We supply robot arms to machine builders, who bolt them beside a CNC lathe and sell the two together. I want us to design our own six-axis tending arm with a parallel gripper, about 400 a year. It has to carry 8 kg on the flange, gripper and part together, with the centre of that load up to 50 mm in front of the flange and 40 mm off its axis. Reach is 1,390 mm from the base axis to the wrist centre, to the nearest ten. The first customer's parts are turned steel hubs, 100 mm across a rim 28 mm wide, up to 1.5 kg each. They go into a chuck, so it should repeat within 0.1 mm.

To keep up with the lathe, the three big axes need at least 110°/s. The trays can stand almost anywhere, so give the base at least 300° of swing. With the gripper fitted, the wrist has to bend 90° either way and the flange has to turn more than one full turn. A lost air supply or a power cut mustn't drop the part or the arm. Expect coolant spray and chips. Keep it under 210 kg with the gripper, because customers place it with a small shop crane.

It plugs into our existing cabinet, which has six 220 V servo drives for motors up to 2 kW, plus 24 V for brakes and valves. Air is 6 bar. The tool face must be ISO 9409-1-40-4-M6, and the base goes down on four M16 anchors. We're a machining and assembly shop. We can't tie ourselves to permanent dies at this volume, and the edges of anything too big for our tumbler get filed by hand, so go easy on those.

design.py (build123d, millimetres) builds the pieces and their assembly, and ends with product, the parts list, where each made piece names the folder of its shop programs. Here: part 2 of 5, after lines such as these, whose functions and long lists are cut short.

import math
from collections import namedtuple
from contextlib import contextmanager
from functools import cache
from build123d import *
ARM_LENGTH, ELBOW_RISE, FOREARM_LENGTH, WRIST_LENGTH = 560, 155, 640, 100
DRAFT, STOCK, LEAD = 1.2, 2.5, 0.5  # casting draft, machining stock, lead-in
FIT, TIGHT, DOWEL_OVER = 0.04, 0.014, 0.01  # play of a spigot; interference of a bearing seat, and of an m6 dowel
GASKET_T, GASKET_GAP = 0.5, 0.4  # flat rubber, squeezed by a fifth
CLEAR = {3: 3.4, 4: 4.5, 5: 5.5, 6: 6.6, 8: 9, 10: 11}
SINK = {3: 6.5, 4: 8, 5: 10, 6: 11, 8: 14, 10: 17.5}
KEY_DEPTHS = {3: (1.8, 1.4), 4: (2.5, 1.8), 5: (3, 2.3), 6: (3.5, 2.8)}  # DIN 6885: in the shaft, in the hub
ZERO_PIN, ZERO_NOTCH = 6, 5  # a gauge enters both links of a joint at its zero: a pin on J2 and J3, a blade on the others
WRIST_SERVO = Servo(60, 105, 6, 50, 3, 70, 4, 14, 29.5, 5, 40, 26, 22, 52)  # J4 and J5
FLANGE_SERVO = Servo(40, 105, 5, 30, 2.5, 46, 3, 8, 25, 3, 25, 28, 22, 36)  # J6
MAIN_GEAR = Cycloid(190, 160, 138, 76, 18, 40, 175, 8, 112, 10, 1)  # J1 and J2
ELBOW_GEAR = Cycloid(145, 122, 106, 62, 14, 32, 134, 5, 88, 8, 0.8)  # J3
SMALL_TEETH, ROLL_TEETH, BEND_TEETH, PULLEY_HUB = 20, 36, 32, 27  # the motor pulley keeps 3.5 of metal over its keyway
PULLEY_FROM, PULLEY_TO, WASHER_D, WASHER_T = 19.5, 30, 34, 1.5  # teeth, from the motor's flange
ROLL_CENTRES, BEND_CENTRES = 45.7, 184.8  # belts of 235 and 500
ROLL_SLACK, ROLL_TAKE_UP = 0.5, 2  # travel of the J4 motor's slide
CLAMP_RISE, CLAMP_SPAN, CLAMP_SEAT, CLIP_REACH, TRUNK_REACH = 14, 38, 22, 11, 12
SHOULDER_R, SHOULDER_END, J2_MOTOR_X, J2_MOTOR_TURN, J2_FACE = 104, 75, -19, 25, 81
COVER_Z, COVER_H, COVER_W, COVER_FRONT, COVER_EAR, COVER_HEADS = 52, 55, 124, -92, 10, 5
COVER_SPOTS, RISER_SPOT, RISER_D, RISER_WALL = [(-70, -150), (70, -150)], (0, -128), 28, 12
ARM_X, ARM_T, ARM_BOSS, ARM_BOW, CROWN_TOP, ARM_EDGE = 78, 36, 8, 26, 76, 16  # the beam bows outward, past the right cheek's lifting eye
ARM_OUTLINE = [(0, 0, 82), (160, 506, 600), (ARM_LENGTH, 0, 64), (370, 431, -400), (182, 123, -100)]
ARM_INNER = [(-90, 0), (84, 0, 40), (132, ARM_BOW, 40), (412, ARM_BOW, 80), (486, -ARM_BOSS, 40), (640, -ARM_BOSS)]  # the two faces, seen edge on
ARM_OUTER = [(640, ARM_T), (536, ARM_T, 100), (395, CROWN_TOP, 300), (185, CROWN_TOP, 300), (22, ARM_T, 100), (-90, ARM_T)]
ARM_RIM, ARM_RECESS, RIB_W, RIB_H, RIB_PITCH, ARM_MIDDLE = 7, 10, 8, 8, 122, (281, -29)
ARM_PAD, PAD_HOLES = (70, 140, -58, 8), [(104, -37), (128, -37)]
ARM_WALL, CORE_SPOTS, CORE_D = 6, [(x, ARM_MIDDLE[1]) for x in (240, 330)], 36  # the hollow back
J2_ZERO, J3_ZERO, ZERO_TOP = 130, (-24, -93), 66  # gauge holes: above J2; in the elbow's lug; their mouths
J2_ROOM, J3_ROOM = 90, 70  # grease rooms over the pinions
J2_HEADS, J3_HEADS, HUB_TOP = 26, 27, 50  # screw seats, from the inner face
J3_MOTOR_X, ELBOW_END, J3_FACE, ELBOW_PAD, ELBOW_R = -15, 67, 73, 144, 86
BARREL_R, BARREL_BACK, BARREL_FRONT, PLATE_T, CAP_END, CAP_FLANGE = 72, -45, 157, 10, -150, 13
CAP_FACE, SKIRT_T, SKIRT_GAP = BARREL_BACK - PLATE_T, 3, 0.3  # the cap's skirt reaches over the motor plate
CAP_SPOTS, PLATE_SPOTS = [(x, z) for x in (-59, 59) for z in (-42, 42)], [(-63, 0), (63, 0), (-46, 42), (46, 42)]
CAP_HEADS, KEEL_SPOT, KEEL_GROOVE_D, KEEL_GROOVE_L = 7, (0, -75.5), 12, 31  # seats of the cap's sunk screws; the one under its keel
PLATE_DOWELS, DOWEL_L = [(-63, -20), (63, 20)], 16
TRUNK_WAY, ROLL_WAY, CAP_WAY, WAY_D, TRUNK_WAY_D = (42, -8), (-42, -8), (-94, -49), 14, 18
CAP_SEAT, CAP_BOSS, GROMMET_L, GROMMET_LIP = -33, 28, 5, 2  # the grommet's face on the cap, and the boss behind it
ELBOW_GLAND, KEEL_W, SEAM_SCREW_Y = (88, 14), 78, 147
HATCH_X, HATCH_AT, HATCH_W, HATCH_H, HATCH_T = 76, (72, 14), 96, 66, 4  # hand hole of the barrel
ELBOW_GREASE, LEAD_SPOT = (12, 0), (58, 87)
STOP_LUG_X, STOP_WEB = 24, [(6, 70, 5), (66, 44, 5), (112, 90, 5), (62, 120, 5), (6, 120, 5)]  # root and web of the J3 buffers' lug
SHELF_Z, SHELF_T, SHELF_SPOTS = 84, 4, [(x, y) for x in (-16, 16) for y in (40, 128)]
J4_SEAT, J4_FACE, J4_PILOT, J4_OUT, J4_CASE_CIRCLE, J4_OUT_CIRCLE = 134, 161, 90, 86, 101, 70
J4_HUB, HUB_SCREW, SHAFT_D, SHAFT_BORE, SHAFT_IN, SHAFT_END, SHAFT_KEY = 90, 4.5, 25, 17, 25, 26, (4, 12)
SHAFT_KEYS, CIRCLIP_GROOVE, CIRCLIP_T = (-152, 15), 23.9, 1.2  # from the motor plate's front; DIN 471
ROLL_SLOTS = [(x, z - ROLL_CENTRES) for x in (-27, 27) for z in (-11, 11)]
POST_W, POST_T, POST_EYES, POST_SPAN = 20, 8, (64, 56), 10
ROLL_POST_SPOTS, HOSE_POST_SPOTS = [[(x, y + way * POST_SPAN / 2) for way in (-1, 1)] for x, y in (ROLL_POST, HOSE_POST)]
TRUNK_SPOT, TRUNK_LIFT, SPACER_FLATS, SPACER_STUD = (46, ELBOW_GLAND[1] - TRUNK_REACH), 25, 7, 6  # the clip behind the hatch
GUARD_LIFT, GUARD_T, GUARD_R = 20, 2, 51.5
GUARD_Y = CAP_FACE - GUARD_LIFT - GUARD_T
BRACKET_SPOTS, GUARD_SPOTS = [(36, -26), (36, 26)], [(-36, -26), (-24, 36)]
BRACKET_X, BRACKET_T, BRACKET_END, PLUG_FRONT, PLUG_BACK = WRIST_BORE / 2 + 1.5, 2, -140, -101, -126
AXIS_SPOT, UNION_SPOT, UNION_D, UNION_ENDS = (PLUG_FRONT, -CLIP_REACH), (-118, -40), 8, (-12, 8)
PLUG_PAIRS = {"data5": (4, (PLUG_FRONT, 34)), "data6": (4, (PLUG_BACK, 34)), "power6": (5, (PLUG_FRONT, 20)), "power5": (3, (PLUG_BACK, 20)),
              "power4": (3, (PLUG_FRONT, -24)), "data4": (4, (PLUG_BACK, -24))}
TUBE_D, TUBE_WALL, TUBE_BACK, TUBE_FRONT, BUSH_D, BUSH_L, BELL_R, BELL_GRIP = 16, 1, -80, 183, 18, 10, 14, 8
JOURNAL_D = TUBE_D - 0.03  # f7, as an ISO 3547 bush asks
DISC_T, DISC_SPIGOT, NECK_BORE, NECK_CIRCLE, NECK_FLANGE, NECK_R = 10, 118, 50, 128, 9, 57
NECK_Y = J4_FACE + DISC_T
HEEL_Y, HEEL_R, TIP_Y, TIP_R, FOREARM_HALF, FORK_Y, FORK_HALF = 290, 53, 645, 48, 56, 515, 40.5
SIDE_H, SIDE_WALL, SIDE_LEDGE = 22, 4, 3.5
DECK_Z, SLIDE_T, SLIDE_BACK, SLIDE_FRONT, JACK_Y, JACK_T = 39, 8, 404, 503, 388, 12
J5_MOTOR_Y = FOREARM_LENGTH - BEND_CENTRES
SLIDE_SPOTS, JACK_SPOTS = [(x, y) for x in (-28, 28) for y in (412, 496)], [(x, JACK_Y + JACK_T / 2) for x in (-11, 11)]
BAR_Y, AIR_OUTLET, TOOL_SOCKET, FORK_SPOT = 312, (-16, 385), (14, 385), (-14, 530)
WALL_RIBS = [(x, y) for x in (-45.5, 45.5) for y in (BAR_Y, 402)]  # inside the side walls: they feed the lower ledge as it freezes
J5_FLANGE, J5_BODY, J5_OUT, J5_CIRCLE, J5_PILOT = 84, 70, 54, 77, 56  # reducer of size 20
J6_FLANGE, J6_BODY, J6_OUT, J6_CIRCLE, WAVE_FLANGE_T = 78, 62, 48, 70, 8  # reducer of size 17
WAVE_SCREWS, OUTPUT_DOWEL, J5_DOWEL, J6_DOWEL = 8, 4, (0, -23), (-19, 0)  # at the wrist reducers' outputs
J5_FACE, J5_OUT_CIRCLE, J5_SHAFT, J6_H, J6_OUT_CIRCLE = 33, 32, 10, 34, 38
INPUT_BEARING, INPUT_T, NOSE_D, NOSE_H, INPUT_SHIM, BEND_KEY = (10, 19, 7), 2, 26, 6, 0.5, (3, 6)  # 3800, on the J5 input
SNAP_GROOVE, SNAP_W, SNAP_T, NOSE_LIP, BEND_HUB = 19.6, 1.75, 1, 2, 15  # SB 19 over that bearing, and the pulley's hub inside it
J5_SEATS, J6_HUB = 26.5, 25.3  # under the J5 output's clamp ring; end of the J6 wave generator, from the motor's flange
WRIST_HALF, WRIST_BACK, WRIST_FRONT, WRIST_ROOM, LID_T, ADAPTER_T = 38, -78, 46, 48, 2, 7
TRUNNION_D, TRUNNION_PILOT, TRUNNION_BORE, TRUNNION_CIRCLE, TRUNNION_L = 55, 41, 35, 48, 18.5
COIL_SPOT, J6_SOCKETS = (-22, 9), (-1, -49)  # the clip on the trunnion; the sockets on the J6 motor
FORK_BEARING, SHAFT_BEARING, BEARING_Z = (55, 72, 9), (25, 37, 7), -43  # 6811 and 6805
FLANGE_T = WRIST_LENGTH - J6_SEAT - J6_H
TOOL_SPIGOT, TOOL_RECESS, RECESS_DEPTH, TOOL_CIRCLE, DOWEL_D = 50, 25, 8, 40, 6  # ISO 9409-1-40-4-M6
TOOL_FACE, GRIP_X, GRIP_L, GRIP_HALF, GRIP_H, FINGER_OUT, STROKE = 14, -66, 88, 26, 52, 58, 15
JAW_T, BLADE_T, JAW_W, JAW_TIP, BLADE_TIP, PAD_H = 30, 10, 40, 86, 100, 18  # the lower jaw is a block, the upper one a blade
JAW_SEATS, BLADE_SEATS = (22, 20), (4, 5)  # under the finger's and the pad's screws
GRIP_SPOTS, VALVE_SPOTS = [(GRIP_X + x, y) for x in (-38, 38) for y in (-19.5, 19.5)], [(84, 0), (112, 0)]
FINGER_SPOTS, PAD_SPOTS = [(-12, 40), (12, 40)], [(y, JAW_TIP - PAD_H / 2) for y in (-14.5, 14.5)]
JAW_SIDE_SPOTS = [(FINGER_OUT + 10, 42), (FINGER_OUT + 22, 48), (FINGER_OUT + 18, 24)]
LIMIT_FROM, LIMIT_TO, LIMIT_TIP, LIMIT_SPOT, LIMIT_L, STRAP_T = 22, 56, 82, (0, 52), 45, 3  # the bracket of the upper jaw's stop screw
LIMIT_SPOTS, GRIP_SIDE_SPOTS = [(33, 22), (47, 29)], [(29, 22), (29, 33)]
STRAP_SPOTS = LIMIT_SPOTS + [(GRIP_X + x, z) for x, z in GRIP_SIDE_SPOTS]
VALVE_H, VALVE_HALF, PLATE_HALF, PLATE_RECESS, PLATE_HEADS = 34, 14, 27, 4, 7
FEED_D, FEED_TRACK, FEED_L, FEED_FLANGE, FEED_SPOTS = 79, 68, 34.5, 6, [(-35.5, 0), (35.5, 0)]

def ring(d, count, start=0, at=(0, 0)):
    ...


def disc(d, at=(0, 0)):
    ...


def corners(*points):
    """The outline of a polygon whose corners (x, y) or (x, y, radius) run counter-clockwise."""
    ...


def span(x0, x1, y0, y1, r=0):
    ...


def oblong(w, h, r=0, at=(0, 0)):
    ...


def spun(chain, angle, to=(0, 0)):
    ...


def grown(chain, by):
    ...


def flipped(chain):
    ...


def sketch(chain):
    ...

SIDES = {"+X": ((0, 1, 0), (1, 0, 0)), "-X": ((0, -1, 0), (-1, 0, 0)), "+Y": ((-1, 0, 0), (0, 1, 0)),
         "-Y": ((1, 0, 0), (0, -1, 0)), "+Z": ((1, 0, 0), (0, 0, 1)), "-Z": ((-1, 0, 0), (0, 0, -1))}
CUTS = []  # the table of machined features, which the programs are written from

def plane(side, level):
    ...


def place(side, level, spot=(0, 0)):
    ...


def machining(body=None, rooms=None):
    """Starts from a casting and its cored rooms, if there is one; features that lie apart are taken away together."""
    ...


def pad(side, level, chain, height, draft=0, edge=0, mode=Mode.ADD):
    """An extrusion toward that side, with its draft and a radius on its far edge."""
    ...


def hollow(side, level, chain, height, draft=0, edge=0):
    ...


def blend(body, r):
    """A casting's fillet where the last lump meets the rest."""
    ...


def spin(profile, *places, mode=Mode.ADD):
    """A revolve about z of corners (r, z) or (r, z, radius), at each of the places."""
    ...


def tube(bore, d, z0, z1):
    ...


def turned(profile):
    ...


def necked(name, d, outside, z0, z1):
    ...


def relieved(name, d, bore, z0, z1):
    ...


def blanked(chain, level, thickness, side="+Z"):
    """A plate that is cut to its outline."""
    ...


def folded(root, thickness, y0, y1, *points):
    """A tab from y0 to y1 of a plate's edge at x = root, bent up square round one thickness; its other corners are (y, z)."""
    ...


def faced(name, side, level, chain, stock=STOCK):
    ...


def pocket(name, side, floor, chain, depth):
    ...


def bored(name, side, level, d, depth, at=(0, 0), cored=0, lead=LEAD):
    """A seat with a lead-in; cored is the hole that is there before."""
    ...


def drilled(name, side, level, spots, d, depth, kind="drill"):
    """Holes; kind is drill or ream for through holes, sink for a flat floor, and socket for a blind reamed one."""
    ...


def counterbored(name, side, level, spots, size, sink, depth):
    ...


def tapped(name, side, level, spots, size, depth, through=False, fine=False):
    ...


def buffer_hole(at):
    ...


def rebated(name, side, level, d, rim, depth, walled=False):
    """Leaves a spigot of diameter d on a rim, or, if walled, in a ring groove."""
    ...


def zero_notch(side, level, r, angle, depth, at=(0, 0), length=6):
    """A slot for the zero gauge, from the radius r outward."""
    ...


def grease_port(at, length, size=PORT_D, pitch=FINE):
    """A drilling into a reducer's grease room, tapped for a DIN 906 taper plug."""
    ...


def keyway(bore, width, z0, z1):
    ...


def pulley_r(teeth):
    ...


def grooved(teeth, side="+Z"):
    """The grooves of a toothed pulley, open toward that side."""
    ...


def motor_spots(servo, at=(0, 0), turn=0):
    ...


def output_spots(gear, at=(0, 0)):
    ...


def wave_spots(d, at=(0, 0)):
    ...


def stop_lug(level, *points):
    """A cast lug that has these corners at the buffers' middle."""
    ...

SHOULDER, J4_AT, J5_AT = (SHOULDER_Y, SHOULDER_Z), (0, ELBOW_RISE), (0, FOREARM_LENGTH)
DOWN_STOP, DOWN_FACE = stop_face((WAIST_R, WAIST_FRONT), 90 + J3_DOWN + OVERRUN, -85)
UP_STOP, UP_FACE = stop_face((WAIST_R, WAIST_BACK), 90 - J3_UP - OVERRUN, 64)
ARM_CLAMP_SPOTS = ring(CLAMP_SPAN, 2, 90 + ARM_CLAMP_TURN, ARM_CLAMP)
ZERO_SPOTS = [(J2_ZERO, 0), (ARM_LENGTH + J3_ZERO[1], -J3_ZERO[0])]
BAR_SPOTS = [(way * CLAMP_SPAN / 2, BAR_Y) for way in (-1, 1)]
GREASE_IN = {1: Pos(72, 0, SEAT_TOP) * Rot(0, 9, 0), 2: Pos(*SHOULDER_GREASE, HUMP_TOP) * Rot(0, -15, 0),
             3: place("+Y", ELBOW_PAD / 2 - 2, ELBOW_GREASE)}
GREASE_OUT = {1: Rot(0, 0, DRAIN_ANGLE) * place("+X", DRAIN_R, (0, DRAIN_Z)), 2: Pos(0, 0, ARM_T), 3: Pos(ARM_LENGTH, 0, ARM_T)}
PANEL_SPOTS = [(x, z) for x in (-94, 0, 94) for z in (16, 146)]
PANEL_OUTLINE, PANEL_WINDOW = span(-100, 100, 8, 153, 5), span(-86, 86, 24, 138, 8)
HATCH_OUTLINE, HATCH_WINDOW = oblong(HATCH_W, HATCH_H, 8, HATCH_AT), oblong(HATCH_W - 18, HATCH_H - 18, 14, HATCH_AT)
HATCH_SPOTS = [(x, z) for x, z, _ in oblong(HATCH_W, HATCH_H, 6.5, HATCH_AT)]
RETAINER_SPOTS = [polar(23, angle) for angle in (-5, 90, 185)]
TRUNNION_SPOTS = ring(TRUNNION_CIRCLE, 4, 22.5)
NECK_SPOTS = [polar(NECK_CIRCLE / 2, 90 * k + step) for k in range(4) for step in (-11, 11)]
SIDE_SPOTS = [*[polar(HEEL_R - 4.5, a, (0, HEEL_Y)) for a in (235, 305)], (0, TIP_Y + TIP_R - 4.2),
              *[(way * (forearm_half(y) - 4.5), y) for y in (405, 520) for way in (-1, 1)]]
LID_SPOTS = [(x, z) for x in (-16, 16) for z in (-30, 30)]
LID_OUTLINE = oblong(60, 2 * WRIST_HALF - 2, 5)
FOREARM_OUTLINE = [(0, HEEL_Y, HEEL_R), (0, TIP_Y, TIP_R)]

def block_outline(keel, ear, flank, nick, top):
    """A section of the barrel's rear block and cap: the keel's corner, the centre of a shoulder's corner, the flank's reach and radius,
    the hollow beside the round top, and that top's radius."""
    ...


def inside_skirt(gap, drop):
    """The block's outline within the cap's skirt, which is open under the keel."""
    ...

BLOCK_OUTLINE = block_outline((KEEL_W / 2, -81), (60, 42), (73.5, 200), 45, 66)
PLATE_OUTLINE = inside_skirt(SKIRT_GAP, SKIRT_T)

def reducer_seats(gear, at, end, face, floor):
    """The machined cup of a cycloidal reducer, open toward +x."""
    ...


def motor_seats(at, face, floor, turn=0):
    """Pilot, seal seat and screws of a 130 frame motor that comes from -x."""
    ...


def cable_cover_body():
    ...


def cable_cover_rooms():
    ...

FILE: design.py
def make_cable_cover():
    with BuildPart() as cover, machining(cable_cover_body(), cable_cover_rooms()):
        faced("joint face", "-Z", 0, span(-78, 78, -175, COVER_FRONT))
        drilled("screw holes", "-Z", 0, COVER_SPOTS, CLEAR[5], COVER_HEADS)
        drilled("screw seats", "+Z", COVER_EAR, COVER_SPOTS, SINK[5], COVER_EAR - COVER_HEADS, "sink")
    return cover.part


# ================================================================ Lower arm
def bowed(chain, under, over, edges):
    """An outline between two profiles that are seen edge on, with a radius on its lower and upper edges."""
    with BuildPart() as lump:
        pad("+Z", -ARM_BOSS - 1, chain, CROWN_TOP + ARM_BOSS + 2, DRAFT)
        extrude(Plane.XZ * sketch(corners(*under, *over)), 120, both=True, mode=Mode.INTERSECT)
        for way, r in zip((-1, 1), edges):
            rims = [edge for face in lump.faces() if way * face.normal_at().Z > 0.5 for edge in face.edges()]
            if r:
                fillet([edge for edge in rims if rims.count(edge) == 1], r)
    return lump.part


def lifted(profile, by):
    return [(x, z + by, *r) for x, z, *r in profile]


@cache
def lower_arm_recess():
    """The inner face's recess, with two crosses of ribs and a boss between them."""
    _, front, _, *back = grown(ARM_OUTLINE, -ARM_RIM)
    outline, floor = [(86, -71, 12), front, (478, -51.5, 12), (478, 26, 12), *back, (86, 33, 12)], ARM_BOW + ARM_RECESS
    with BuildPart() as recess:
        add(bowed(outline, [(-90, -20), (640, -20)], lifted(ARM_INNER, ARM_RECESS)[::-1], (0, 5)))
        for step in (-RIB_PITCH / 2, RIB_PITCH / 2):
            for slant in (-41, 47):
                ends = ring(190, 2, slant, (ARM_MIDDLE[0] + step, ARM_MIDDLE[1]))
                hollow("-Z", floor + 1, [(*at, RIB_W / 2) for at in ends], RIB_H + 1, 8, 2)
        hollow("-Z", floor + 1, disc(36, ARM_MIDDLE), RIB_H, 12, 3)
    return recess.part


@cache
def lower_arm_body():
    with BuildPart() as body:
        add(bowed(ARM_OUTLINE, ARM_INNER, ARM_OUTER, (2, ARM_EDGE)))
        add(lower_arm_recess(), mode=Mode.SUBTRACT)
        pad("-Z", ARM_BOW + ARM_RECESS + 1, span(*ARM_PAD, 8), ARM_BOW + ARM_RECESS, 2, 3)
        for x, d, level in ((0, J2_ROOM, 0), (ARM_LENGTH, J3_ROOM, -ARM_BOSS)):
            hollow("+Z", level - 1, disc(d, (x, 0)), 11, 10, 3)
    return body.part


@cache
def lower_arm_rooms():
    back = grown(ARM_OUTLINE, -ARM_WALL)[3:]
    outline = [(160, -73, 15), (205, -71.5, 15), (444, -52, 15), (444, 16, 15), *back, (160, 3.5, 15)]
    with BuildPart() as rooms:
        add(bowed(outline, lifted(ARM_INNER, ARM_RECESS + ARM_WALL), lifted(ARM_OUTER, -ARM_WALL), (4, ARM_EDGE - ARM_WALL)))
        for spot in CORE_SPOTS:
            pad("+Z", CROWN_TOP - 2 * ARM_WALL, disc(CORE_D - 2 * STOCK, spot), 2 * ARM_WALL + 5)
    return rooms.part


def make_lower_arm():
    elbow = (ARM_LENGTH, 0)
    with BuildPart() as arm, machining(lower_arm_body(), lower_arm_rooms()):
        bored("J2 pilot", "-Z", 0, MAIN_GEAR.carrier, J2_FACE - ARM_X, cored=J2_ROOM - 4)
        bored("J3 pilot", "-Z", -ARM_BOSS, ELBOW_GEAR.carrier, J3_FACE - ARM_X + ARM_BOSS, elbow, J3_ROOM - 4)
        drilled("zero holes", "+Z", ZERO_TOP, ZERO_SPOTS, ZERO_PIN, ZERO_TOP, "ream")
        for spot in CORE_SPOTS:
            bored("core plug", "+Z", CROWN_TOP, CORE_D, ARM_WALL + 1, spot, CORE_D - 2 * STOCK)
        tapped("pad", "-Z", 1, PAD_HOLES, 6, 10)
        counterbored("J2 screws", "+Z", HUB_TOP, output_spots(MAIN_GEAR), 10, HUB_TOP - J2_HEADS, HUB_TOP + ARM_X - J2_FACE)
        counterbored("J3 screws", "+Z", HUB_TOP, output_spots(ELBOW_GEAR, elbow), 8, HUB_TOP - J3_HEADS, HUB_TOP + ARM_X - J3_FACE)
        tapped("conduit clamp", "+Z", CROWN_TOP, ARM_CLAMP_SPOTS, 5, ARM_WALL, through=True)
        for k in (2, 3):
            grease_port(GREASE_OUT[k], ARM_T)
    return arm.part


# ================================================================ Elbow
@cache
def elbow_housing_body():
    square = oblong(ELBOW_PAD, ELBOW_PAD, 12)
    with BuildPart() as body:
        pad("+X", 0, square, ELBOW_END - 1, DRAFT, 4)
        pad("-X", 0, square, STOCK - J3_MOTOR_X, DRAFT)
        spin([(0, 12), (70, 12), (ELBOW_R, 32, 20), (ELBOW_R - 1, ELBOW_END + STOCK), (0, ELBOW_END + STOCK)], place("+X", 0))
        blend(body, 5)
        pad("-Z", -60, span(30, 58, -40, -8, 5), 42, DRAFT, 3)  # zero lug
        blend(body, 5)
        pad("+X", 0, span(BARREL_BACK + 2, 68, 40, ELBOW_RISE - 10, 10), 52, DRAFT, 8)  # neck
        spin([(0, 4), (BARREL_R, 4, 6), (BARREL_R, BARREL_FRONT + STOCK), (0, BARREL_FRONT + STOCK)], place("+Y", 0, J4_AT))
        blend(body, 5)
        pad("+Y", BARREL_BACK - STOCK, spun(BLOCK_OUTLINE, 0, J4_AT), 14 - BARREL_BACK + STOCK, 0, 3)
        pad("+Y", 0, span(1 - KEEL_W / 2, KEEL_W / 2 - 1, 70, 130, 10), 82, 0, 8)  # keel round the J4 motor
        for y in sorted({y for _, y in SHELF_SPOTS}):
            pad("+Z", ELBOW_RISE + 64, oblong(52, 22, 6, (0, y)), SHELF_Z - 64 + STOCK, DRAFT)
            blend(body, 5)
        # The hatch's pad, and the lug of the two J3 buffers, which a web ties to the reducer's barrel
        pad("+X", 44, spun(grown(HATCH_OUTLINE, 1.5), 0, J4_AT), HATCH_X - 44 + STOCK, DRAFT)
        pad("+X", STOP_LUG_X, corners(*STOP_WEB), ELBOW_END - 1 - STOP_LUG_X, DRAFT, 3)
        stop_lug(STOP_LUG_X, *UP_FACE, *DOWN_FACE, (122, 92, 10), (104, 128, 10))
    return body.part


@cache
def elbow_housing_rooms():
    cup, mouth, step = ELBOW_GEAR.spigot / 2 - 3, ELBOW_GEAR.flange / 2 - 2, J3_FACE - ELBOW_GEAR.seat + STOCK
    with BuildPart() as rooms:
        spin([(0, BARREL_BACK - 10), (54, BARREL_BACK - 10), (54, -22, 6), (59, -14, 6), (59, 14, 6), (65, 22, 6), (65, 116, 6), (42, 116),
              (42, J4_SEAT + STOCK), (61, J4_SEAT + STOCK), (61, BARREL_FRONT + 10), (0, BARREL_FRONT + 10)], place("+Y", 0, J4_AT))
        pad("+Y", BARREL_BACK - 10, span(-33, 33, 77, 140, 5), 85 - BARREL_BACK, 0, 4)
        pad("+X", 40, spun(HATCH_WINDOW, 0, J4_AT), HATCH_X - 30)
        spin([(0, 7), (cup, 7), (cup, step), (mouth, step), (mouth, 80), (0, 80)], place("+X", 0))
    return rooms.part


def on_j4(spots):
    return [(x, z + ELBOW_RISE) for x, z in spots]


def make_elbow_housing():
    with BuildPart() as housing, machining(elbow_housing_body(), elbow_housing_rooms()):
        bored("barrel face", "+X", ELBOW_END + STOCK, 2 * ELBOW_R + 2, STOCK, cored=ELBOW_GEAR.flange - 4, lead=0)
        reducer_seats(ELBOW_GEAR, (0, 0), ELBOW_END, J3_FACE, 7)
        pocket("hatch face", "+X", HATCH_X, spun(grown(HATCH_OUTLINE, 3), 0, J4_AT), STOCK + 0.5)
        tapped("hatch", "+X", HATCH_X, on_j4(HATCH_SPOTS), 4, 9)
        drilled("zero hole", "+X", 59, [J3_ZERO], ZERO_PIN, 14, "socket")
        for at in (DOWN_STOP, UP_STOP):
            buffer_hole(at)
        pocket("motor face", "-X", J3_MOTOR_X, span(-78, 78, -78, 69.5, 9), STOCK + 0.5)
        motor_seats((0, 0), J3_MOTOR_X, 7)
        tapped("lead clip", "-X", 1 - KEEL_W / 2, [LEAD_SPOT], 4, 6, through=True)
        tapped("seal's grease screw", "-X", -BARREL_R, [(SEAM_SCREW_Y, ELBOW_RISE)], 5, 11, through=True)
        faced("barrel mouth", "+Y", BARREL_FRONT, disc(2 * BARREL_R, J4_AT))
        bored("J4 mouth", "+Y", BARREL_FRONT, 126, BARREL_FRONT - J4_SEAT - STOCK, J4_AT, 122)
        bored("J4 face", "+Y", J4_SEAT + STOCK, 126, STOCK, J4_AT, 84, lead=0)
        bored("J4 seat", "+Y", J4_SEAT, J4_PILOT, 19, J4_AT, 84)
        tapped("J4 reducer", "+Y", J4_SEAT, ring(J4_CASE_CIRCLE, 12, 15, J4_AT), 4, 12)
        zero_notch("+Y", BARREL_FRONT, BARREL_R - 1.5, 0, 8, J4_AT)
        drilled("grease plug seat", "+Y", 78, [ELBOW_GREASE], 14, 8, "sink")
        grease_port(GREASE_IN[3], 12)
        pocket("rear face", "-Y", BARREL_BACK, span(-80, 80, 72.5, ELBOW_RISE + 72, 11), STOCK + 0.5)
        tapped("rear cap", "-Y", BARREL_BACK, on_j4(CAP_SPOTS), 5, 14)
        tapped("motor plate", "-Y", BARREL_BACK, on_j4(PLATE_SPOTS), 4, 9)
        drilled("plate dowels", "-Y", BARREL_BACK, on_j4(PLATE_DOWELS), DOWEL_D, DOWEL_L / 2 + 2, "socket")
        faced("shelf pads", "+Z", ELBOW_RISE + SHELF_Z, span(-26, 26, 29, 139))
        tapped("shelf", "+Z", ELBOW_RISE + SHELF_Z, SHELF_SPOTS, 6, 10)
    return housing.part


def make_shelf():
    """Carries the user's valves on top of the elbow."""
    with BuildPart() as shelf:
        blanked(span(-48, 48, 24, 200, 8), 0, SHELF_T)
        drilled("screw holes", "+Z", SHELF_T, SHELF_SPOTS + [(x, 180) for x in (-30, 0, 30)], CLEAR[6], SHELF_T)
    return shelf.part


def make_hatch():
    """Carries the conduit's gland and the clip that keeps the harness off the J4 shaft, and covers the way to the hub's set screw"""
    with BuildPart() as hatch:
        blanked(HATCH_OUTLINE, 0, HATCH_T)
        drilled("screw holes", "+Z", HATCH_T, HATCH_SPOTS, CLEAR[4], HATCH_T)
        tapped("gland", "+Z", HATCH_T, [ELBOW_GLAND], 20, HATCH_T, through=True)
        tapped("spacer", "+Z", HATCH_T, [TRUNK_SPOT], 4, HATCH_T, through=True)
    return hatch.part


def make_motor_plate():
    """Carries the J4 motor's slide and the rear bearing of the hollow shaft, which two dowels put on the reducer's axis; z points rearward."""

    def slot(spot, d):
        return [(spot[0], spot[1] + step, d / 2) for step in (-ROLL_TAKE_UP, ROLL_SLACK)]

    with BuildPart() as plate:
        blanked(PLATE_OUTLINE, PLATE_T, PLATE_T, "-Z")
        bored("bearing seat", "-Z", 0, SHAFT_BEARING[1] - TIGHT, SHAFT_BEARING[2])
        bored("shaft way", "-Z", SHAFT_BEARING[2], 33, PLATE_T - SHAFT_BEARING[2] + 0.5, lead=0)
        pocket("pulley way", "-Z", PLATE_T + 0.5, slot((0, -ROLL_CENTRES), WASHER_D + 2), PLATE_T + 0.5)
        for spot in ROLL_SLOTS:
            pocket("slot", "-Z", PLATE_T + 0.5, slot(spot, CLEAR[4]), PLATE_T + 0.5)
        tapped("retainer", "-Z", 0, RETAINER_SPOTS, 3, PLATE_T, through=True)
        drilled("dowel holes", "-Z", 0, PLATE_DOWELS, DOWEL_D + 2 * DOWEL_OVER, PLATE_T, "ream")
        tapped("spacers and keel screw", "-Z", 0, [*BRACKET_SPOTS, *GUARD_SPOTS, KEEL_SPOT], 4, PLATE_T, through=True)
        drilled("cap screws", "-Z", 0, CAP_SPOTS, CLEAR[5], PLATE_T)
        for way, d in ((TRUNK_WAY, TRUNK_WAY_D), (ROLL_WAY, WAY_D)):
            drilled("cable way", "-Z", 0, [way], d, PLATE_T)
            bored("grommet seat", "+Z", PLATE_T, d + 5, GROMMET_LIP, way, lead=0)
        counterbored("plate and post screws", "+Z", PLATE_T, PLATE_SPOTS + ROLL_POST_SPOTS, 4, 5, PLATE_T)
    return plate.part


def make_roll_slide():
    """Carries the J4 motor; four screws under the rear cap let it slide to tension the belt"""
    motor = (0, -ROLL_CENTRES)
    with BuildPart() as slide:
        blanked(oblong(WRIST_SERVO.side + 2, WRIST_SERVO.side, 5, motor), 0, SLIDE_T, "-Z")
        bored("motor pilot", "-Z", -SLIDE_T, WRIST_SERVO.pilot, SLIDE_T + 0.5, motor)
        tapped("motor and clamp screws", "-Z", -SLIDE_T, motor_spots(WRIST_SERVO, motor) + ROLL_SLOTS, 4, SLIDE_T, through=True)
    return slide.part


def make_bearing_retainer():
    """Keeps the hollow shaft's bearing in the motor plate; it is open toward the motor"""
    foot = [(16.4, -9, 2), (26, -9, 2)]
    with BuildPart() as retainer:
        blanked([(0, 0, 29), *flipped(foot), (0, 0, -16.5), *foot], 0, 2)
        drilled("screw holes", "+Z", 2, RETAINER_SPOTS, CLEAR[3], 2)
    return retainer.part


def make_harness_post(eye=POST_EYES[0]):
    """Carries the clip of the J4 motor's lead; y runs up from its foot"""
    half, top = POST_W / 2, eye + 6
    with BuildPart() as post:
        blanked(corners((-half, 0, 1), (half, 0, 1), (half, top, 8), (-half, top, 8)), -POST_T / 2, POST_T)
        tapped("clip", "+Z", POST_T / 2, [(0, eye)], 4, POST_T, through=True)
        tapped("foot", "-Y", 0, ring(POST_SPAN, 2), 4, 12)
    return post.part


def make_hose_post():
    """Carries the clip of the tool's hose under the forearm"""
    return make_harness_post(POST_EYES[1])


def make_belt_guard():
    """Shuts the J4 belt off from the plug room; its notches are open, so that it comes off over the leads"""
    side = [(20.5, -61, 4), (28.5, -47.7, -4)]
    with BuildPart() as guard:
        blanked([*side, (0, 0, GUARD_R), *flipped(side)], 0, GUARD_T)
        drilled("bell way", "+Z", GUARD_T, [(0, 0)], 2 * BELL_R + 3, GUARD_T)
        drilled("screw holes", "+Z", GUARD_T, BRACKET_SPOTS + GUARD_SPOTS, CLEAR[4], GUARD_T)
        drilled("ways to the slide's screws", "+Z", GUARD_T, ROLL_SLOTS[1::2], 5, GUARD_T)
        for (x, z), d in ((TRUNK_WAY, TRUNK_WAY_D), (ROLL_WAY, WAY_D)):
            pocket("lead notch", "+Z", 0, [(x, z, d / 2), (math.copysign(GUARD_R, x), z, d / 2)], GUARD_T)
    return guard.part


def plug_window(pairs, at):
    """Panel cut-out of a Micro-Fit 3.0 housing with ears and latch; the latch looks away from the J4 axis."""
    body, ear = 1.5 * pairs + 0.8, 1.5 * pairs + 4
    side = [(body, -3.7), (body, -2), (ear, -2), (ear, 2), (body, 2), (body, 3.7), (2, 3.7), (2, 5.2)]
    return spun(corners(*[(x, y, 0.3) for x, y in side + [(-x, y) for x, y in reversed(side)]]), 0 if at[1] > 0 else 180, at)


def make_plug_bracket():
    """Carries the arm harness's six sockets and its air union, and the clip that holds the wrist harness on the J4 axis"""
    root, gap, low, high, foot = GUARD_Y - 2 * BRACKET_T, BELL_R + 1, -32, 44, BRACKET_SPOTS[0][0] - BRACKET_X + 6
    bell, (union_y, union_z) = TUBE_BACK - 8, UNION_SPOT
    with BuildPart() as bracket:
        blanked(corners((BRACKET_END, high, 8), (BRACKET_END, low, 8), (union_y - 8, union_z - 9, 6), (union_y + 10, union_z - 9, 6), (union_y + 10, low, 4),
                        (root, low), (root, -gap), (bell, -gap, 3), (bell, gap, 3), (root, gap), (root, high)), 0, BRACKET_T)
        folded(root, BRACKET_T, low, -gap, (-gap, 18, 4), (-20, 24, 4), (-20, foot, 5), (low, foot, 5))
        folded(root, BRACKET_T, gap, high, (high, 14, 4), (-low, foot, 5), (20, foot, 5), (gap, 18, 4))
        drilled("screw holes", "+X", GUARD_Y, [(z, x - BRACKET_X) for x, z in BRACKET_SPOTS], CLEAR[4], BRACKET_T)
        drilled("union", "+Z", BRACKET_T, [UNION_SPOT], UNION_D + 0.5, BRACKET_T)
        tapped("clip", "+Z", BRACKET_T, [AXIS_SPOT], 4, BRACKET_T, through=True)
        for pairs, spot in PLUG_PAIRS.values():
            pocket("plug window", "+Z", 0, plug_window(pairs, spot), BRACKET_T)
    return bracket.part


@cache
def rear_cap_body():
    """z points rearward from the joint face; the block's squared shoulders and keel run on, and blend into the round end."""
    length, rim = CAP_FACE - CAP_END, -PLATE_T - STOCK
    sections = {rim: BLOCK_OUTLINE, 8: grown(BLOCK_OUTLINE, -0.5), 62: block_outline((34, -63), (53, 33), (66, 130), 45, 60),
                86: block_outline((18, -51), (34, 24), (50, 60), 38, 48.5)}
    with BuildPart() as body:
        loft([plane("+Z", z) * sketch(chain) for z, chain in sections.items()], ruled=True)
        spin([(0, 0), (60, 0), (58, 52, 40), (54.5, 74, 40), (54, length, 7), (37, length), (35, length - 1), (0, length - 1)])
        for x, z in CAP_SPOTS:
            hollow("-Z", length, oblong(40, 40, 9, (x + math.copysign(11, x), z + math.copysign(11, z))), length - CAP_FLANGE, DRAFT, 1.5)  # screw notch
    return body.part


@cache
def rear_cap_rooms():
    length, rim = CAP_FACE - CAP_END, -PLATE_T - 2 * STOCK
    with BuildPart() as rooms:
        spin([(0, rim), (55.8, rim), (53.5, 49, 20), (50, 72, 20), (49.5, length - 5, 4), (0, length - 5)])
        loft([plane("+Z", z) * sketch(span(-w, w, low, -10, 5)) for z, w, low in ((rim, 32.5, -75), (-5, 32.5, -75), (51, 30, -59.5), (length - 14, 13, -48))], ruled=True)
        loft([plane("+Z", z) * sketch(oblong(w, 58, 8)) for z, w in ((rim, 128), (20, 128), (58, 116), (76, 90))], ruled=True)  # in the shoulders
        hollow("-X", CAP_SEAT + GROMMET_L, [(CAP_WAY[1] - drop, CAP_FACE - CAP_WAY[0], CAP_BOSS / 2) for drop in (0, 16)], 24)  # leaves the grommet's boss
        hollow("+Z", -6, disc(15, KEEL_SPOT), 36)  # and the keel screw's
    return rooms.part

def make_rear_cap():
    way = [(CAP_WAY[1], CAP_FACE - CAP_WAY[0])]
    with BuildPart() as cap, machining(rear_cap_body(), rear_cap_rooms()):
        faced("skirt", "-Z", -PLATE_T, span(-74, 74, -82, 67))
        pocket("joint face", "-Z", 0, inside_skirt(0, 14), PLATE_T)
        pocket("skirt's ends", "-Z", 0, oblong(KEEL_W + 20, 18, 7, KEEL_SPOT), PLATE_T)
        for spots, size in ((CAP_SPOTS, 5), ([KEEL_SPOT], 4)):
            drilled("screw holes", "-Z", 0, spots, CLEAR[size], CAP_HEADS)
        drilled("screw seats", "+Z", CAP_FLANGE, CAP_SPOTS, SINK[5], CAP_FLANGE - CAP_HEADS, "sink")
        drilled("keel screw's groove", "+Z", CAP_HEADS + KEEL_GROOVE_L, [(0, KEEL_SPOT[1] - (KEEL_GROOVE_D - SINK[4]) / 2)], KEEL_GROOVE_D, KEEL_GROOVE_L, "sink")
        drilled("grommet seat", "-X", -54, way, WAY_D + 6, 54 + CAP_SEAT, "sink")
        drilled("cable way", "-X", CAP_SEAT, way, WAY_D, GROMMET_L + 1)
    return cap.part


def make_roll_shaft():
    """The hollow shaft from the J4 pulley to the wave generator; z points rearward from the motor plate"""
    r, front, groove = SHAFT_D / 2, BARREL_BACK - J4_HUB, PULLEY_TO - SLIDE_T
    (key_w, key_l), key_depth = SHAFT_KEY, KEY_DEPTHS[SHAFT_KEY[0]][0]
    with BuildPart() as shaft:
        turned([(SHAFT_BORE / 2, front - SHAFT_IN), (r - 0.01, front - SHAFT_IN, LEAD), (r - 0.01, front), (14, front), (14, 0),
                (r + TIGHT / 2, 0), (r + TIGHT / 2, SHAFT_BEARING[2]), (r - 0.01, PLATE_T), (r - 0.01, SHAFT_END, LEAD),
                (BUSH_D / 2, SHAFT_END, LEAD), (BUSH_D / 2, SHAFT_END - BUSH_L), (SHAFT_BORE / 2, SHAFT_END - BUSH_L)])
        necked("circlip groove", CIRCLIP_GROOVE, SHAFT_D + 1, groove, groove + CIRCLIP_T + 0.1)
        for z in SHAFT_KEYS:
            pocket("key seat", "+Y", r - key_depth, [(0, z + way * (key_l - key_w) / 2, key_w / 2) for way in (-1, 1)], key_depth)
        pocket("set screw's notch", "+X", r - 1, oblong(16, 4.2, 2, (0, front - HUB_SCREW)), 1)
    return shaft.part


def make_motor_pulley():
    r, bore = pulley_r(SMALL_TEETH), WRIST_SERVO.shaft / 2
    with BuildPart() as pulley:
        turned([(bore, 4, 0.3), (PULLEY_HUB / 2, 4, LEAD), (PULLEY_HUB / 2, PULLEY_FROM - 1.5), (WASHER_D / 2, PULLEY_FROM - 1.5), (WASHER_D / 2, PULLEY_FROM),
                (r, PULLEY_FROM), (r, PULLEY_TO), (bore, PULLEY_TO, 0.3)])
        grooved(SMALL_TEETH)
        keyway(WRIST_SERVO.shaft, WRIST_SERVO.key, 4, PULLEY_TO)
    return pulley.part


def make_roll_pulley():
    """Keyed to the hollow shaft, between its bearing and a circlip"""
    r, bore, hub = pulley_r(ROLL_TEETH), SHAFT_D / 2, SLIDE_T + SHAFT_BEARING[2]
    with BuildPart() as pulley:
        turned([(bore, hub, 0.3), (14, hub), (15.8, hub + 1), (15.8, PULLEY_FROM), (r, PULLEY_FROM), (r, PULLEY_TO), (bore, PULLEY_TO, 0.3)])
        grooved(ROLL_TEETH)
        keyway(SHAFT_D, SHAFT_KEY[0], hub, PULLEY_TO)
    return pulley.part


def make_bend_pulley():
    """Its rim reaches over the J5 input's bearing"""
    r, bore, recess, web = pulley_r(BEND_TEETH), J5_SHAFT / 2, NOSE_D / 2 + 1, FOREARM_HALF + NOSE_H + INPUT_SHIM - DECK_Z
    with BuildPart() as pulley:
        turned([(bore, web, 0.3), (recess, web), (recess, PULLEY_FROM, LEAD), (r, PULLEY_FROM), (r, PULLEY_TO), (r + 2, PULLEY_TO), (r + 2, PULLEY_TO + 3),
                (WASHER_D / 2 + 1, PULLEY_TO + 3), (WASHER_D / 2 + 1, PULLEY_TO), (bore, PULLEY_TO, 0.3)])
        rebated("room for the bearing's nose", "-Z", web, BEND_HUB, NOSE_D + 1, NOSE_LIP, walled=True)
        grooved(BEND_TEETH, "-Z")
        keyway(J5_SHAFT, BEND_KEY[0], web, PULLEY_TO)
    return pulley.part


def make_input_flange():
    """Closes the J5 reducer, and carries the bearing that takes the belt's pull and the wave generator's thrust; z = 0 is the reducer's face"""
    pilot, seat, floor = (J5_PILOT - FIT / 2) / 2, (INPUT_BEARING[1] - TIGHT) / 2, NOSE_H - INPUT_BEARING[2]
    with BuildPart() as flange:
        turned([(8.25, -2), (pilot, -2, LEAD), (pilot, 0), (J5_FLANGE / 2, 0), (J5_FLANGE / 2, INPUT_T), (NOSE_D / 2, INPUT_T),
                (NOSE_D / 2, NOSE_H + NOSE_LIP, LEAD), (seat, NOSE_H + NOSE_LIP, 0.3), (seat, floor), (8.25, floor)])
        relieved("snap ring groove", SNAP_GROOVE, INPUT_BEARING[1], NOSE_H, NOSE_H + SNAP_T + 0.1)
        drilled("screw holes", "+Z", INPUT_T, wave_spots(J5_CIRCLE), CLEAR[4], INPUT_T)
    return flange.part


def make_pulley_washer():
    with BuildPart() as washer:
        blanked(disc(WASHER_D), 0, WASHER_T)
        drilled("screw hole", "+Z", WASHER_T, [(0, 0)], CLEAR[4], WASHER_T)
    return washer.part


def make_shaft_washer():
    """Holds the J6 wave generator against the motor shaft's shoulder"""
    with BuildPart() as washer:
        blanked(disc(14), 0, WASHER_T)
        drilled("screw hole", "+Z", WASHER_T, [(0, 0)], CLEAR[3], WASHER_T)
    return washer.part


def make_roll_disc():
    """Joins the J4 output to the forearm; z points forward from the output's face."""
    bore, spigot = JOURNAL_D / 2 + FIT, (NECK_BORE - FIT) / 2
    with BuildPart() as part:
        turned([(bore, 0, LEAD), (J4_OUT / 2, 0), (J4_OUT / 2, -3, LEAD), (DISC_SPIGOT / 2, -3, LEAD), (DISC_SPIGOT / 2, 0), (BARREL_R, 0, LEAD),
                (BARREL_R, DISC_T, LEAD), (spigot, DISC_T), (spigot, DISC_T + 3, LEAD), (bore, DISC_T + 3, LEAD)])
        counterbored("output screws", "+Z", DISC_T, wave_spots(J4_OUT_CIRCLE), 5, 5.5, DISC_T)
        tapped("forearm screws", "+Z", DISC_T, NECK_SPOTS, 6, DISC_T, through=True)
        zero_notch("+Z", DISC_T, BARREL_R - 1.5, 270, 8)
    return part.part


def make_guide_tube():
    """Turns with the forearm, and keeps the harness off the fast shaft, in which a bush carries its rear end"""
    with BuildPart() as guide:
        spin(tube(TUBE_D - 2 * TUBE_WALL, JOURNAL_D, 0, TUBE_FRONT - TUBE_BACK))
    return guide.part


def make_guide_bell():
    """A flared mouth, pressed on each end of the guide tube; it keeps the wires off the metal's edge"""
    grip, bore = (JOURNAL_D - 2 * FIT) / 2, TUBE_D / 2 - TUBE_WALL - 0.3
    with BuildPart() as bell:
        turned([(grip, -BELL_GRIP, 0.3), (BELL_R, -BELL_GRIP, LEAD), (BELL_R, 6, LEAD), (12, 6), (8.5, 3.5), (bore, 1), (bore, 0), (grip, 0)])
    return bell.part


# ================================================================ Forearm
@cache
def forearm_body():
    back = NECK_Y + NECK_FLANGE + STOCK
    with BuildPart() as body:
        for side in ("+Z", "-Z"):
            pad(side, 0, grown(FOREARM_OUTLINE, FOREARM_HALF * math.tan(math.radians(DRAFT))), FOREARM_HALF + STOCK, DRAFT)
        spin([(0, NECK_Y - STOCK), (BARREL_R, NECK_Y - STOCK), (BARREL_R, back), (NECK_R, back + 0.5), (NECK_R - 1, 206, 60), (40, HEEL_Y - 16),
              (0, HEEL_Y - 16)], place("+Y", 0))
        blend(body, 8)
        pad("+Y", back, oblong(110, 8, 3), HEEL_Y - 3 - back, DRAFT)  # side ribs of the neck
    return body.part


@cache
def forearm_rooms():
    end = FORK_Y - 7
    with BuildPart() as rooms:
        spin([(0, NECK_Y - 10), (22, NECK_Y - 10), (22, NECK_Y + 10), (49, NECK_Y + 10, 5), (49, 206, 40), (32, HEEL_Y - 16), (0, HEEL_Y - 16)], place("+Y", 0))
        inside = [(0, HEEL_Y, HEEL_R - 5), (37, end - 8, 8), (-37, end - 8, 8)]
        pad("-Z", 0, inside, 44, 0, 5)
        pad("+Z", 0, inside, DECK_Z - 8, 0, 5)
        pad("-Z", 0, [(0, HEEL_Y, 40), (31, end - 12, 8), (-31, end - 12, 8)], 70)  # under the lower cover
        pad("+Z", 0, [(0, HEEL_Y, 40), (31, JACK_Y - 12, 8), (-31, JACK_Y - 12, 8)], 70)  # under the upper cover
        pad("+Z", 0, oblong(64, 68, 5, (0, J5_MOTOR_Y)), 70)  # the J5 motor's window in the deck
        pad("+Z", DECK_Z + STOCK, span(-38, 38, JACK_Y - 30, end - 3, 6), 30)
        hollow("+X", -60, span(BAR_Y - 9, BAR_Y + 9, CLAMP_RISE, CLAMP_RISE + 8, 2), 120)  # leaves the bar for the harness clamp
        for spot in WALL_RIBS:
            hollow("+Z", -45, oblong(10, 24, 3, spot), 77)
        pad("+X", -70, span(FORK_Y, FOREARM_LENGTH + 70, STOCK - FORK_HALF, FORK_HALF - STOCK, 4), 140)  # between the cheeks
    return rooms.part


def make_forearm():
    with BuildPart() as forearm, machining(forearm_body(), forearm_rooms()):
        for side in ("+Z", "-Z"):
            level = FOREARM_HALF * sum(SIDES[side][1])
            faced("cover face", side, level, FOREARM_OUTLINE)
            tapped("cover screws", side, level, SIDE_SPOTS, 4, 7.5)
        pocket("deck", "+Z", DECK_Z, span(-40, 40, JACK_Y - 14, FORK_Y - 8, 6.5), FOREARM_HALF - DECK_Z)
        tapped("slide and jack", "+Z", DECK_Z, SLIDE_SPOTS + JACK_SPOTS, 4, 8, through=True)
        tapped("harness clamp", "+Z", CLAMP_RISE + 8, BAR_SPOTS, 5, 8, through=True)
        bored("J5 flange", "+Z", FOREARM_HALF, J5_FLANGE + 0.6, WAVE_FLANGE_T, J5_AT, lead=0)
        bored("J5 seat", "+Z", FOREARM_HALF - WAVE_FLANGE_T, J5_BODY, 11, J5_AT)
        tapped("J5 screws", "+Z", FOREARM_HALF - WAVE_FLANGE_T, wave_spots(J5_CIRCLE, J5_AT), 4, 8, through=True)
        zero_notch("-Z", -FOREARM_HALF, TIP_R - 1, 0, FOREARM_HALF - FORK_HALF + 0.5, J5_AT)
        bored("bearing seat", "-Z", -FOREARM_HALF, FORK_BEARING[1] - TIGHT, FOREARM_HALF + BEARING_Z, J5_AT)
        tapped("fork clip", "-Z", -FOREARM_HALF, [FORK_SPOT], 4, 9)
        bored("trunnion way", "-Z", BEARING_Z, FORK_BEARING[1] - 4, 6, J5_AT, lead=0)
        for side in ("+X", "-X"):
            for z in (FORK_HALF - 10, 10 - FORK_HALF):
                pocket("cheek", side, -sum(SIDES[side][1]), [(y, z, 10) for y in (TIP_Y + TIP_R + 14, FORK_Y + 11)], HEEL_R)
        faced("flange", "-Y", NECK_Y, disc(2 * BARREL_R))
        bored("pilot", "-Y", NECK_Y, NECK_BORE, 11, cored=44)
        drilled("flange screws", "-Y", NECK_Y, NECK_SPOTS, CLEAR[6], NECK_FLANGE + STOCK + 1)
        spin(tube(2 * NECK_R + 1, 2 * BARREL_R + 4, 0, 6), place("+Y", NECK_Y + NECK_FLANGE), mode=Mode.SUBTRACT)
        CUTS.append(dict(kind="back", name="screw seats", side="-Y", level=NECK_Y + NECK_FLANGE, d=2 * NECK_R + 1, rim=2 * BARREL_R, depth=6))
    return forearm.part


@cache
def side_cover_body():
    with BuildPart() as body:
        pad("+Z", -STOCK, FOREARM_OUTLINE, SIDE_H + STOCK, 5, 4)
    return body.part


@cache
def side_cover_rooms():
    with BuildPart() as rooms:
        pad("+Z", -STOCK, grown(FOREARM_OUTLINE, -SIDE_WALL), SIDE_H - SIDE_WALL + STOCK, 5, 3)
        for spot in SIDE_SPOTS:
            hollow("-Z", SIDE_H, disc(20, spot), SIDE_H + 5, 2)  # leaves the screws' bosses
    return rooms.part


def make_belt_cover():
    with BuildPart() as cover, machining(side_cover_body(), side_cover_rooms()):
        faced("joint face", "-Z", 0, FOREARM_OUTLINE)
        bored("room for the input flange", "-Z", 0, J5_FLANGE + 1, INPUT_T, J5_AT, J5_BODY, lead=0)
        for spot in SIDE_SPOTS:
            pocket("screw notch", "+Z", SIDE_LEDGE, disc(11, spot), SIDE_H - SIDE_LEDGE)
        drilled("screw holes", "+Z", SIDE_LEDGE, SIDE_SPOTS, CLEAR[4], SIDE_LEDGE)
    return cover.part


def make_junction_cover():
    """The belt cover's casting, tapped for the tool's air and signal lines, and drilled for their post."""
    with BuildPart() as cover:
        add(make_belt_cover())
        tapped("air outlet", "+Z", SIDE_H, [(-AIR_OUTLET[0], AIR_OUTLET[1])], 6, SIDE_WALL, through=True)
        tapped("tool socket", "+Z", SIDE_H, [(-TOOL_SOCKET[0], TOOL_SOCKET[1])], 8, SIDE_WALL, through=True, fine=True)
        drilled("post screws", "+Z", SIDE_H, [(-x, y) for x, y in HOSE_POST_SPOTS], CLEAR[4], SIDE_WALL)
    return cover.part


def gasket(outline, window, spots, screw):
    with BuildPart() as sheet:
        blanked(grown(outline, -0.2), 0, GASKET_T)
        pocket("window", "+Z", 0, window, GASKET_T)
        drilled("screw holes", "+Z", GASKET_T, spots, CLEAR[screw], GASKET_T)
    return sheet.part


def make_cover_gasket():
    window = [(0, HEEL_Y, HEEL_R - 8.5), (50, 605, -10), (*J5_AT, J5_FLANGE / 2 + 0.6), (-50, 605, -10)]
    return gasket(FOREARM_OUTLINE, window, SIDE_SPOTS, 4)


def make_panel_gasket():
    return gasket(PANEL_OUTLINE, PANEL_WINDOW, PANEL_SPOTS, 5)


def make_hatch_gasket():
    return gasket(HATCH_OUTLINE, HATCH_WINDOW, HATCH_SPOTS, 4)


def make_cap_gasket():
    keel = [(27.5, -65, 5), (37.5, -48, -5)]
    return gasket(PLATE_OUTLINE, [*keel, (0, 0, 55.5), *flipped(keel)], [*CAP_SPOTS, KEEL_SPOT], 5)


def make_lid_gasket():
    return gasket(LID_OUTLINE, oblong(WRIST_ROOM, WRIST_ROOM, 8), LID_SPOTS, 3)


def make_motor_slide():
    motor = (0, J5_MOTOR_Y)
    with BuildPart() as slide:
        blanked(span(-38, 38, SLIDE_BACK, SLIDE_FRONT, 6), SLIDE_T, SLIDE_T, "-Z")
        bored("motor pilot", "-Z", 0, WRIST_SERVO.pilot, SLIDE_T + 0.5, motor)
        tapped("motor screws", "-Z", 0, motor_spots(WRIST_SERVO, motor), 4, SLIDE_T, through=True)
        for x, y in SLIDE_SPOTS:
            pocket("slot", "-Z", SLIDE_T + 0.5, [(x, y - 2, CLEAR[4] / 2), (x, y + 2, CLEAR[4] / 2)], SLIDE_T + 0.5)
        tapped("jack screw", "-Y", SLIDE_BACK, [(0, SLIDE_T / 2)], 4, 14)
    return slide.part


def make_tension_block():
    with BuildPart() as block:
        blanked(span(-17, 17, JACK_Y, JACK_Y + JACK_T, 2), 0, 10)
        drilled("screw holes", "+Z", 10, JACK_SPOTS, CLEAR[4], 10)
        drilled("jack screw", "-Y", JACK_Y, [(0, SLIDE_T / 2)], CLEAR[4], JACK_T)
    return block.part


# ================================================================ Wrist; y points to the flange
@cache
def wrist_housing_body():
    front, back = WRIST_FRONT + STOCK + 1, WRIST_BACK - STOCK - 1
    plan = corners((-31, back), (31, back), (33, -48, 20), (41, -34, 14), (41, front), (-41, front), (-41, -34, 14), (-33, -48, 20))
    with BuildPart() as body:
        for side in ("+Z", "-Z"):
            pad(side, 0, plan, WRIST_HALF, DRAFT)
        rims = [e for e in body.edges() if abs(e.center().Z) > WRIST_HALF - 0.1 and abs(e.center().X) > 10]
        fillet(rims, 5)
    return body.part


@cache
def wrist_housing_rooms():
    with BuildPart() as rooms:
        pad("+Y", WRIST_BACK - 10, oblong(WRIST_ROOM, WRIST_ROOM, 8), WRIST_FRONT - WRIST_BACK + 20)
    return rooms.part


def make_wrist_housing():
    under = 1 - WRIST_HALF
    with BuildPart() as wrist, machining(wrist_housing_body(), wrist_housing_rooms()):
        bored("room for the J5 reducer", "+Z", WRIST_HALF, J5_BODY + 2, WRIST_HALF - J5_FACE - 2, lead=0)
        bored("J5 pilot", "+Z", J5_FACE + 2, J5_OUT, 2)
        drilled("J5 screws", "+Z", J5_FACE, wave_spots(J5_OUT_CIRCLE), CLEAR[4], J5_FACE - WRIST_ROOM / 2)
        drilled("J5 dowel", "+Z", J5_FACE, [J5_DOWEL], OUTPUT_DOWEL, J5_FACE - WRIST_ROOM / 2, "ream")
        bored("trunnion face", "-Z", -WRIST_HALF, TRUNNION_D + 3, 1, lead=0)
        bored("trunnion pilot", "-Z", under, TRUNNION_PILOT, 15)
        drilled("J5 screw seats", "-Z", WRIST_ROOM / 2 - 2, [(0, 0)], TRUNNION_PILOT - 0.5, J5_SEATS - WRIST_ROOM / 2 + 2, "sink")
        tapped("trunnion screws", "-Z", under, [(-x, y) for x, y in TRUNNION_SPOTS], 3, 10.3)
        zero_notch("-Z", -WRIST_HALF, 38, 0, 12)
        faced("front", "+Y", WRIST_FRONT, oblong(82, 2 * WRIST_HALF), STOCK + 1)
        bored("adapter pilot", "+Y", WRIST_FRONT, J6_BODY, 4)
        tapped("J6 screws", "+Y", WRIST_FRONT, ring(J6_CIRCLE, 6), 4, 12)
        faced("back", "-Y", WRIST_BACK, oblong(64, 2 * WRIST_HALF), STOCK + 1)
        tapped("lid screws", "-Y", WRIST_BACK, LID_SPOTS, 3, 8)
    return wrist.part


def make_wrist_lid():
    with BuildPart() as lid:
        blanked(LID_OUTLINE, 0, LID_T)
        drilled("screw holes", "+Z", LID_T, LID_SPOTS, CLEAR[3], LID_T)
    return lid.part


def make_clamp_ring():
    """Spreads the J5 output screws' load on the cast wrist housing"""
    with BuildPart() as clamp:
        blanked(disc(J5_OUT_CIRCLE + 8), 0, WASHER_T)
        drilled("bore", "+Z", WASHER_T, [(0, 0)], J5_OUT_CIRCLE - 12, WASHER_T)
        drilled("screw holes", "+Z", WASHER_T, wave_spots(J5_OUT_CIRCLE), CLEAR[4], WASHER_T)
    return clamp.part


def make_trunnion():
    """Carries the wrist in the second cheek; the J6 leads are plugged in through it, and clipped to its face"""
    pilot, r, collar = (TRUNNION_PILOT - FIT) / 2, (TRUNNION_D - FIT) / 2, 1.3 - WRIST_HALF - BEARING_Z + FORK_BEARING[2]
    bore = TRUNNION_BORE / 2
    with BuildPart() as trunnion:
        turned([(bore, -5, 1), (pilot, -5, LEAD), (pilot, 0), (r, 0, LEAD), (r, collar), (r + 2, collar), (r + 2, TRUNNION_L, LEAD), (bore, TRUNNION_L, 2)])
        counterbored("screw holes", "+Z", TRUNNION_L, TRUNNION_SPOTS, 3, 3, TRUNNION_L)
        tapped("clip", "+Z", TRUNNION_L, [COIL_SPOT], 4, 8)
    return trunnion.part


def make_flange_adapter():
    """Joins the J6 motor and reducer to the wrist housing."""
    spigot, pilot = (J6_BODY - FIT) / 2, FLANGE_SERVO.pilot / 2
    with BuildPart() as adapter:
        turned([(pilot, -3, LEAD), (spigot, -3, LEAD), (spigot, 0), (J6_FLANGE / 2, 0, LEAD), (J6_FLANGE / 2, ADAPTER_T, LEAD),
                (27, ADAPTER_T, LEAD), (27, ADAPTER_T - 2.5), (pilot, ADAPTER_T - 2.5)])
        drilled("reducer screws", "+Z", ADAPTER_T, ring(J6_CIRCLE, 6), CLEAR[4], ADAPTER_T)
        tapped("motor screws", "+Z", ADAPTER_T - 2.5, motor_spots(FLANGE_SERVO), 3, ADAPTER_T + 0.5, through=True)
        zero_notch("+Z", ADAPTER_T, J6_FLANGE / 2 - 2, 90, 4)
    return adapter.part


def make_tool_flange():
    """ISO 9409-1-40-4-M6, with its h8 spigot; z = 0 is the tool's face."""
    spigot, out = (TOOL_SPIGOT - FIT / 2) / 2, J6_OUT / 2
    with BuildPart() as flange:
        turned([(4, -FLANGE_T), (out, -FLANGE_T), (out, -FLANGE_T - 2, LEAD), (J6_BODY / 2, -FLANGE_T - 2, LEAD), (J6_BODY / 2, -4, LEAD),
                (spigot, -4), (spigot, 0, LEAD), (TOOL_RECESS / 2, 0, LEAD), (TOOL_RECESS / 2, -RECESS_DEPTH), (4, -RECESS_DEPTH)])
        drilled("output screws", "+Z", 0, wave_spots(J6_OUT_CIRCLE), 6, 8, "sink")
        drilled("output screws", "+Z", -8, wave_spots(J6_OUT_CIRCLE), CLEAR[3], FLANGE_T - 8)
        drilled("output dowel", "+Z", 0, [J6_DOWEL], OUTPUT_DOWEL, FLANGE_T, "ream")
        tapped("tool screws", "+Z", 0, ring(TOOL_CIRCLE, 4, 45), 6, FLANGE_T, through=True)
        drilled("dowel hole", "+Z", 0, [(TOOL_CIRCLE / 2, 0)], DOWEL_D, FLANGE_T, "ream")
        zero_notch("+Z", -4, J6_BODY / 2 - 2, 0, 6)
    return flange.part


# ================================================================ Gripper
def make_tool_plate():
    with BuildPart() as plate:
        blanked(span(GRIP_X - GRIP_L / 2, 150, -PLATE_HALF, PLATE_HALF, 3), 0, TOOL_FACE)
        counterbored("flange screws", "+Z", TOOL_FACE, ring(TOOL_CIRCLE, 4, 45), 6, TOOL_FACE - PLATE_HEADS, TOOL_FACE)
        drilled("dowel hole", "+Z", TOOL_FACE, [(TOOL_CIRCLE / 2, 0)], DOWEL_D, TOOL_FACE, "ream")
        tapped("gripper", "+Z", TOOL_FACE, GRIP_SPOTS, 5, TOOL_FACE, through=True)
        tapped("valve", "+Z", TOOL_FACE, VALVE_SPOTS, 4, TOOL_FACE, through=True)
        counterbored("feed-through", "+Z", TOOL_FACE, FEED_SPOTS, 4, TOOL_FACE - PLATE_HEADS, TOOL_FACE)
        bored("centring recess", "-Z", 0, TOOL_RECESS, PLATE_RECESS)
    return plate.part


def make_centring_ring():
    """Stands on the floor of the flange's 25 H7 recess, and reaches nearly to that of the tool plate's"""
    with BuildPart() as centring:
        turned([(r, z, LEAD) for r, z in tube(16, TOOL_RECESS - FIT, -RECESS_DEPTH, PLATE_RECESS - 0.3)])
    return centring.part


def jaw_bar(thickness, tip, seats):
    """x runs outward from the gripper's middle."""
    blanked(span(-JAW_W / 2, JAW_W / 2, TOOL_FACE + 2, tip, 4), FINGER_OUT, thickness, "+X")
    for spots, size, seat in zip((FINGER_SPOTS, PAD_SPOTS), (5, 4), seats):
        counterbored("screw holes", "+X", FINGER_OUT + thickness, spots, size, thickness - seat, thickness)


def make_jaw():
    with BuildPart() as jaw:
        jaw_bar(JAW_T, JAW_TIP, JAW_SEATS)
        drilled("bracket holes", "-Y", -JAW_W / 2, JAW_SIDE_SPOTS, CLEAR[5], JAW_W)
    return jaw.part


def make_jaw_blade():
    with BuildPart() as blade:
        jaw_bar(BLADE_T, BLADE_TIP, BLADE_SEATS)
    return blade.part


def make_jaw_bracket():
    """Carries the stop screw that sets how far the jaws open."""
    height = LIMIT_TO - LIMIT_FROM
    with BuildPart() as bracket:
        blanked(corners((-GRIP_HALF, TOOL_FACE + 1, 1), (GRIP_HALF, TOOL_FACE + 1, 1), (GRIP_HALF, LIMIT_TIP - 8, 2), (GRIP_HALF - 8, LIMIT_TIP, 2),
                        (8 - GRIP_HALF, LIMIT_TIP, 2), (-GRIP_HALF, LIMIT_TIP - 8, 2)), LIMIT_FROM, height, "+X")
        drilled("stop screw's way", "+X", LIMIT_TO, [LIMIT_SPOT], CLEAR[8], height / 2, "sink")
        tapped("stop screw", "+X", LIMIT_TO - height / 2, [LIMIT_SPOT], 8, height / 2, through=True)
        counterbored("sensor hole", "-Y", -GRIP_HALF, [(LIMIT_FROM + height / 2, 64)], 5, 5, 2 * GRIP_HALF)
        for side in ("-Y", "+Y"):
            tapped("straps", side, GRIP_HALF * sum(SIDES[side][1]), LIMIT_SPOTS, 4, 9)
    return bracket.part


def make_bracket_strap():
    """One on each side of the gripper holds the jaw bracket; its slots take the jaws' switches."""
    with BuildPart() as strap:
        blanked(span(STRAP_SPOTS[-1][0] - 6, LIMIT_TO, TOOL_FACE + 2, 39, 3), 0, STRAP_T)
        drilled("screw holes", "+Z", STRAP_T, STRAP_SPOTS, CLEAR[4], STRAP_T)
        for x in (-12, 13):
            for _, z in GRIP_SIDE_SPOTS:
                pocket("slot", "+Z", 0, [(x + step, z, CLEAR[3] / 2) for step in (-3, 3)], STRAP_T)
    return strap.part
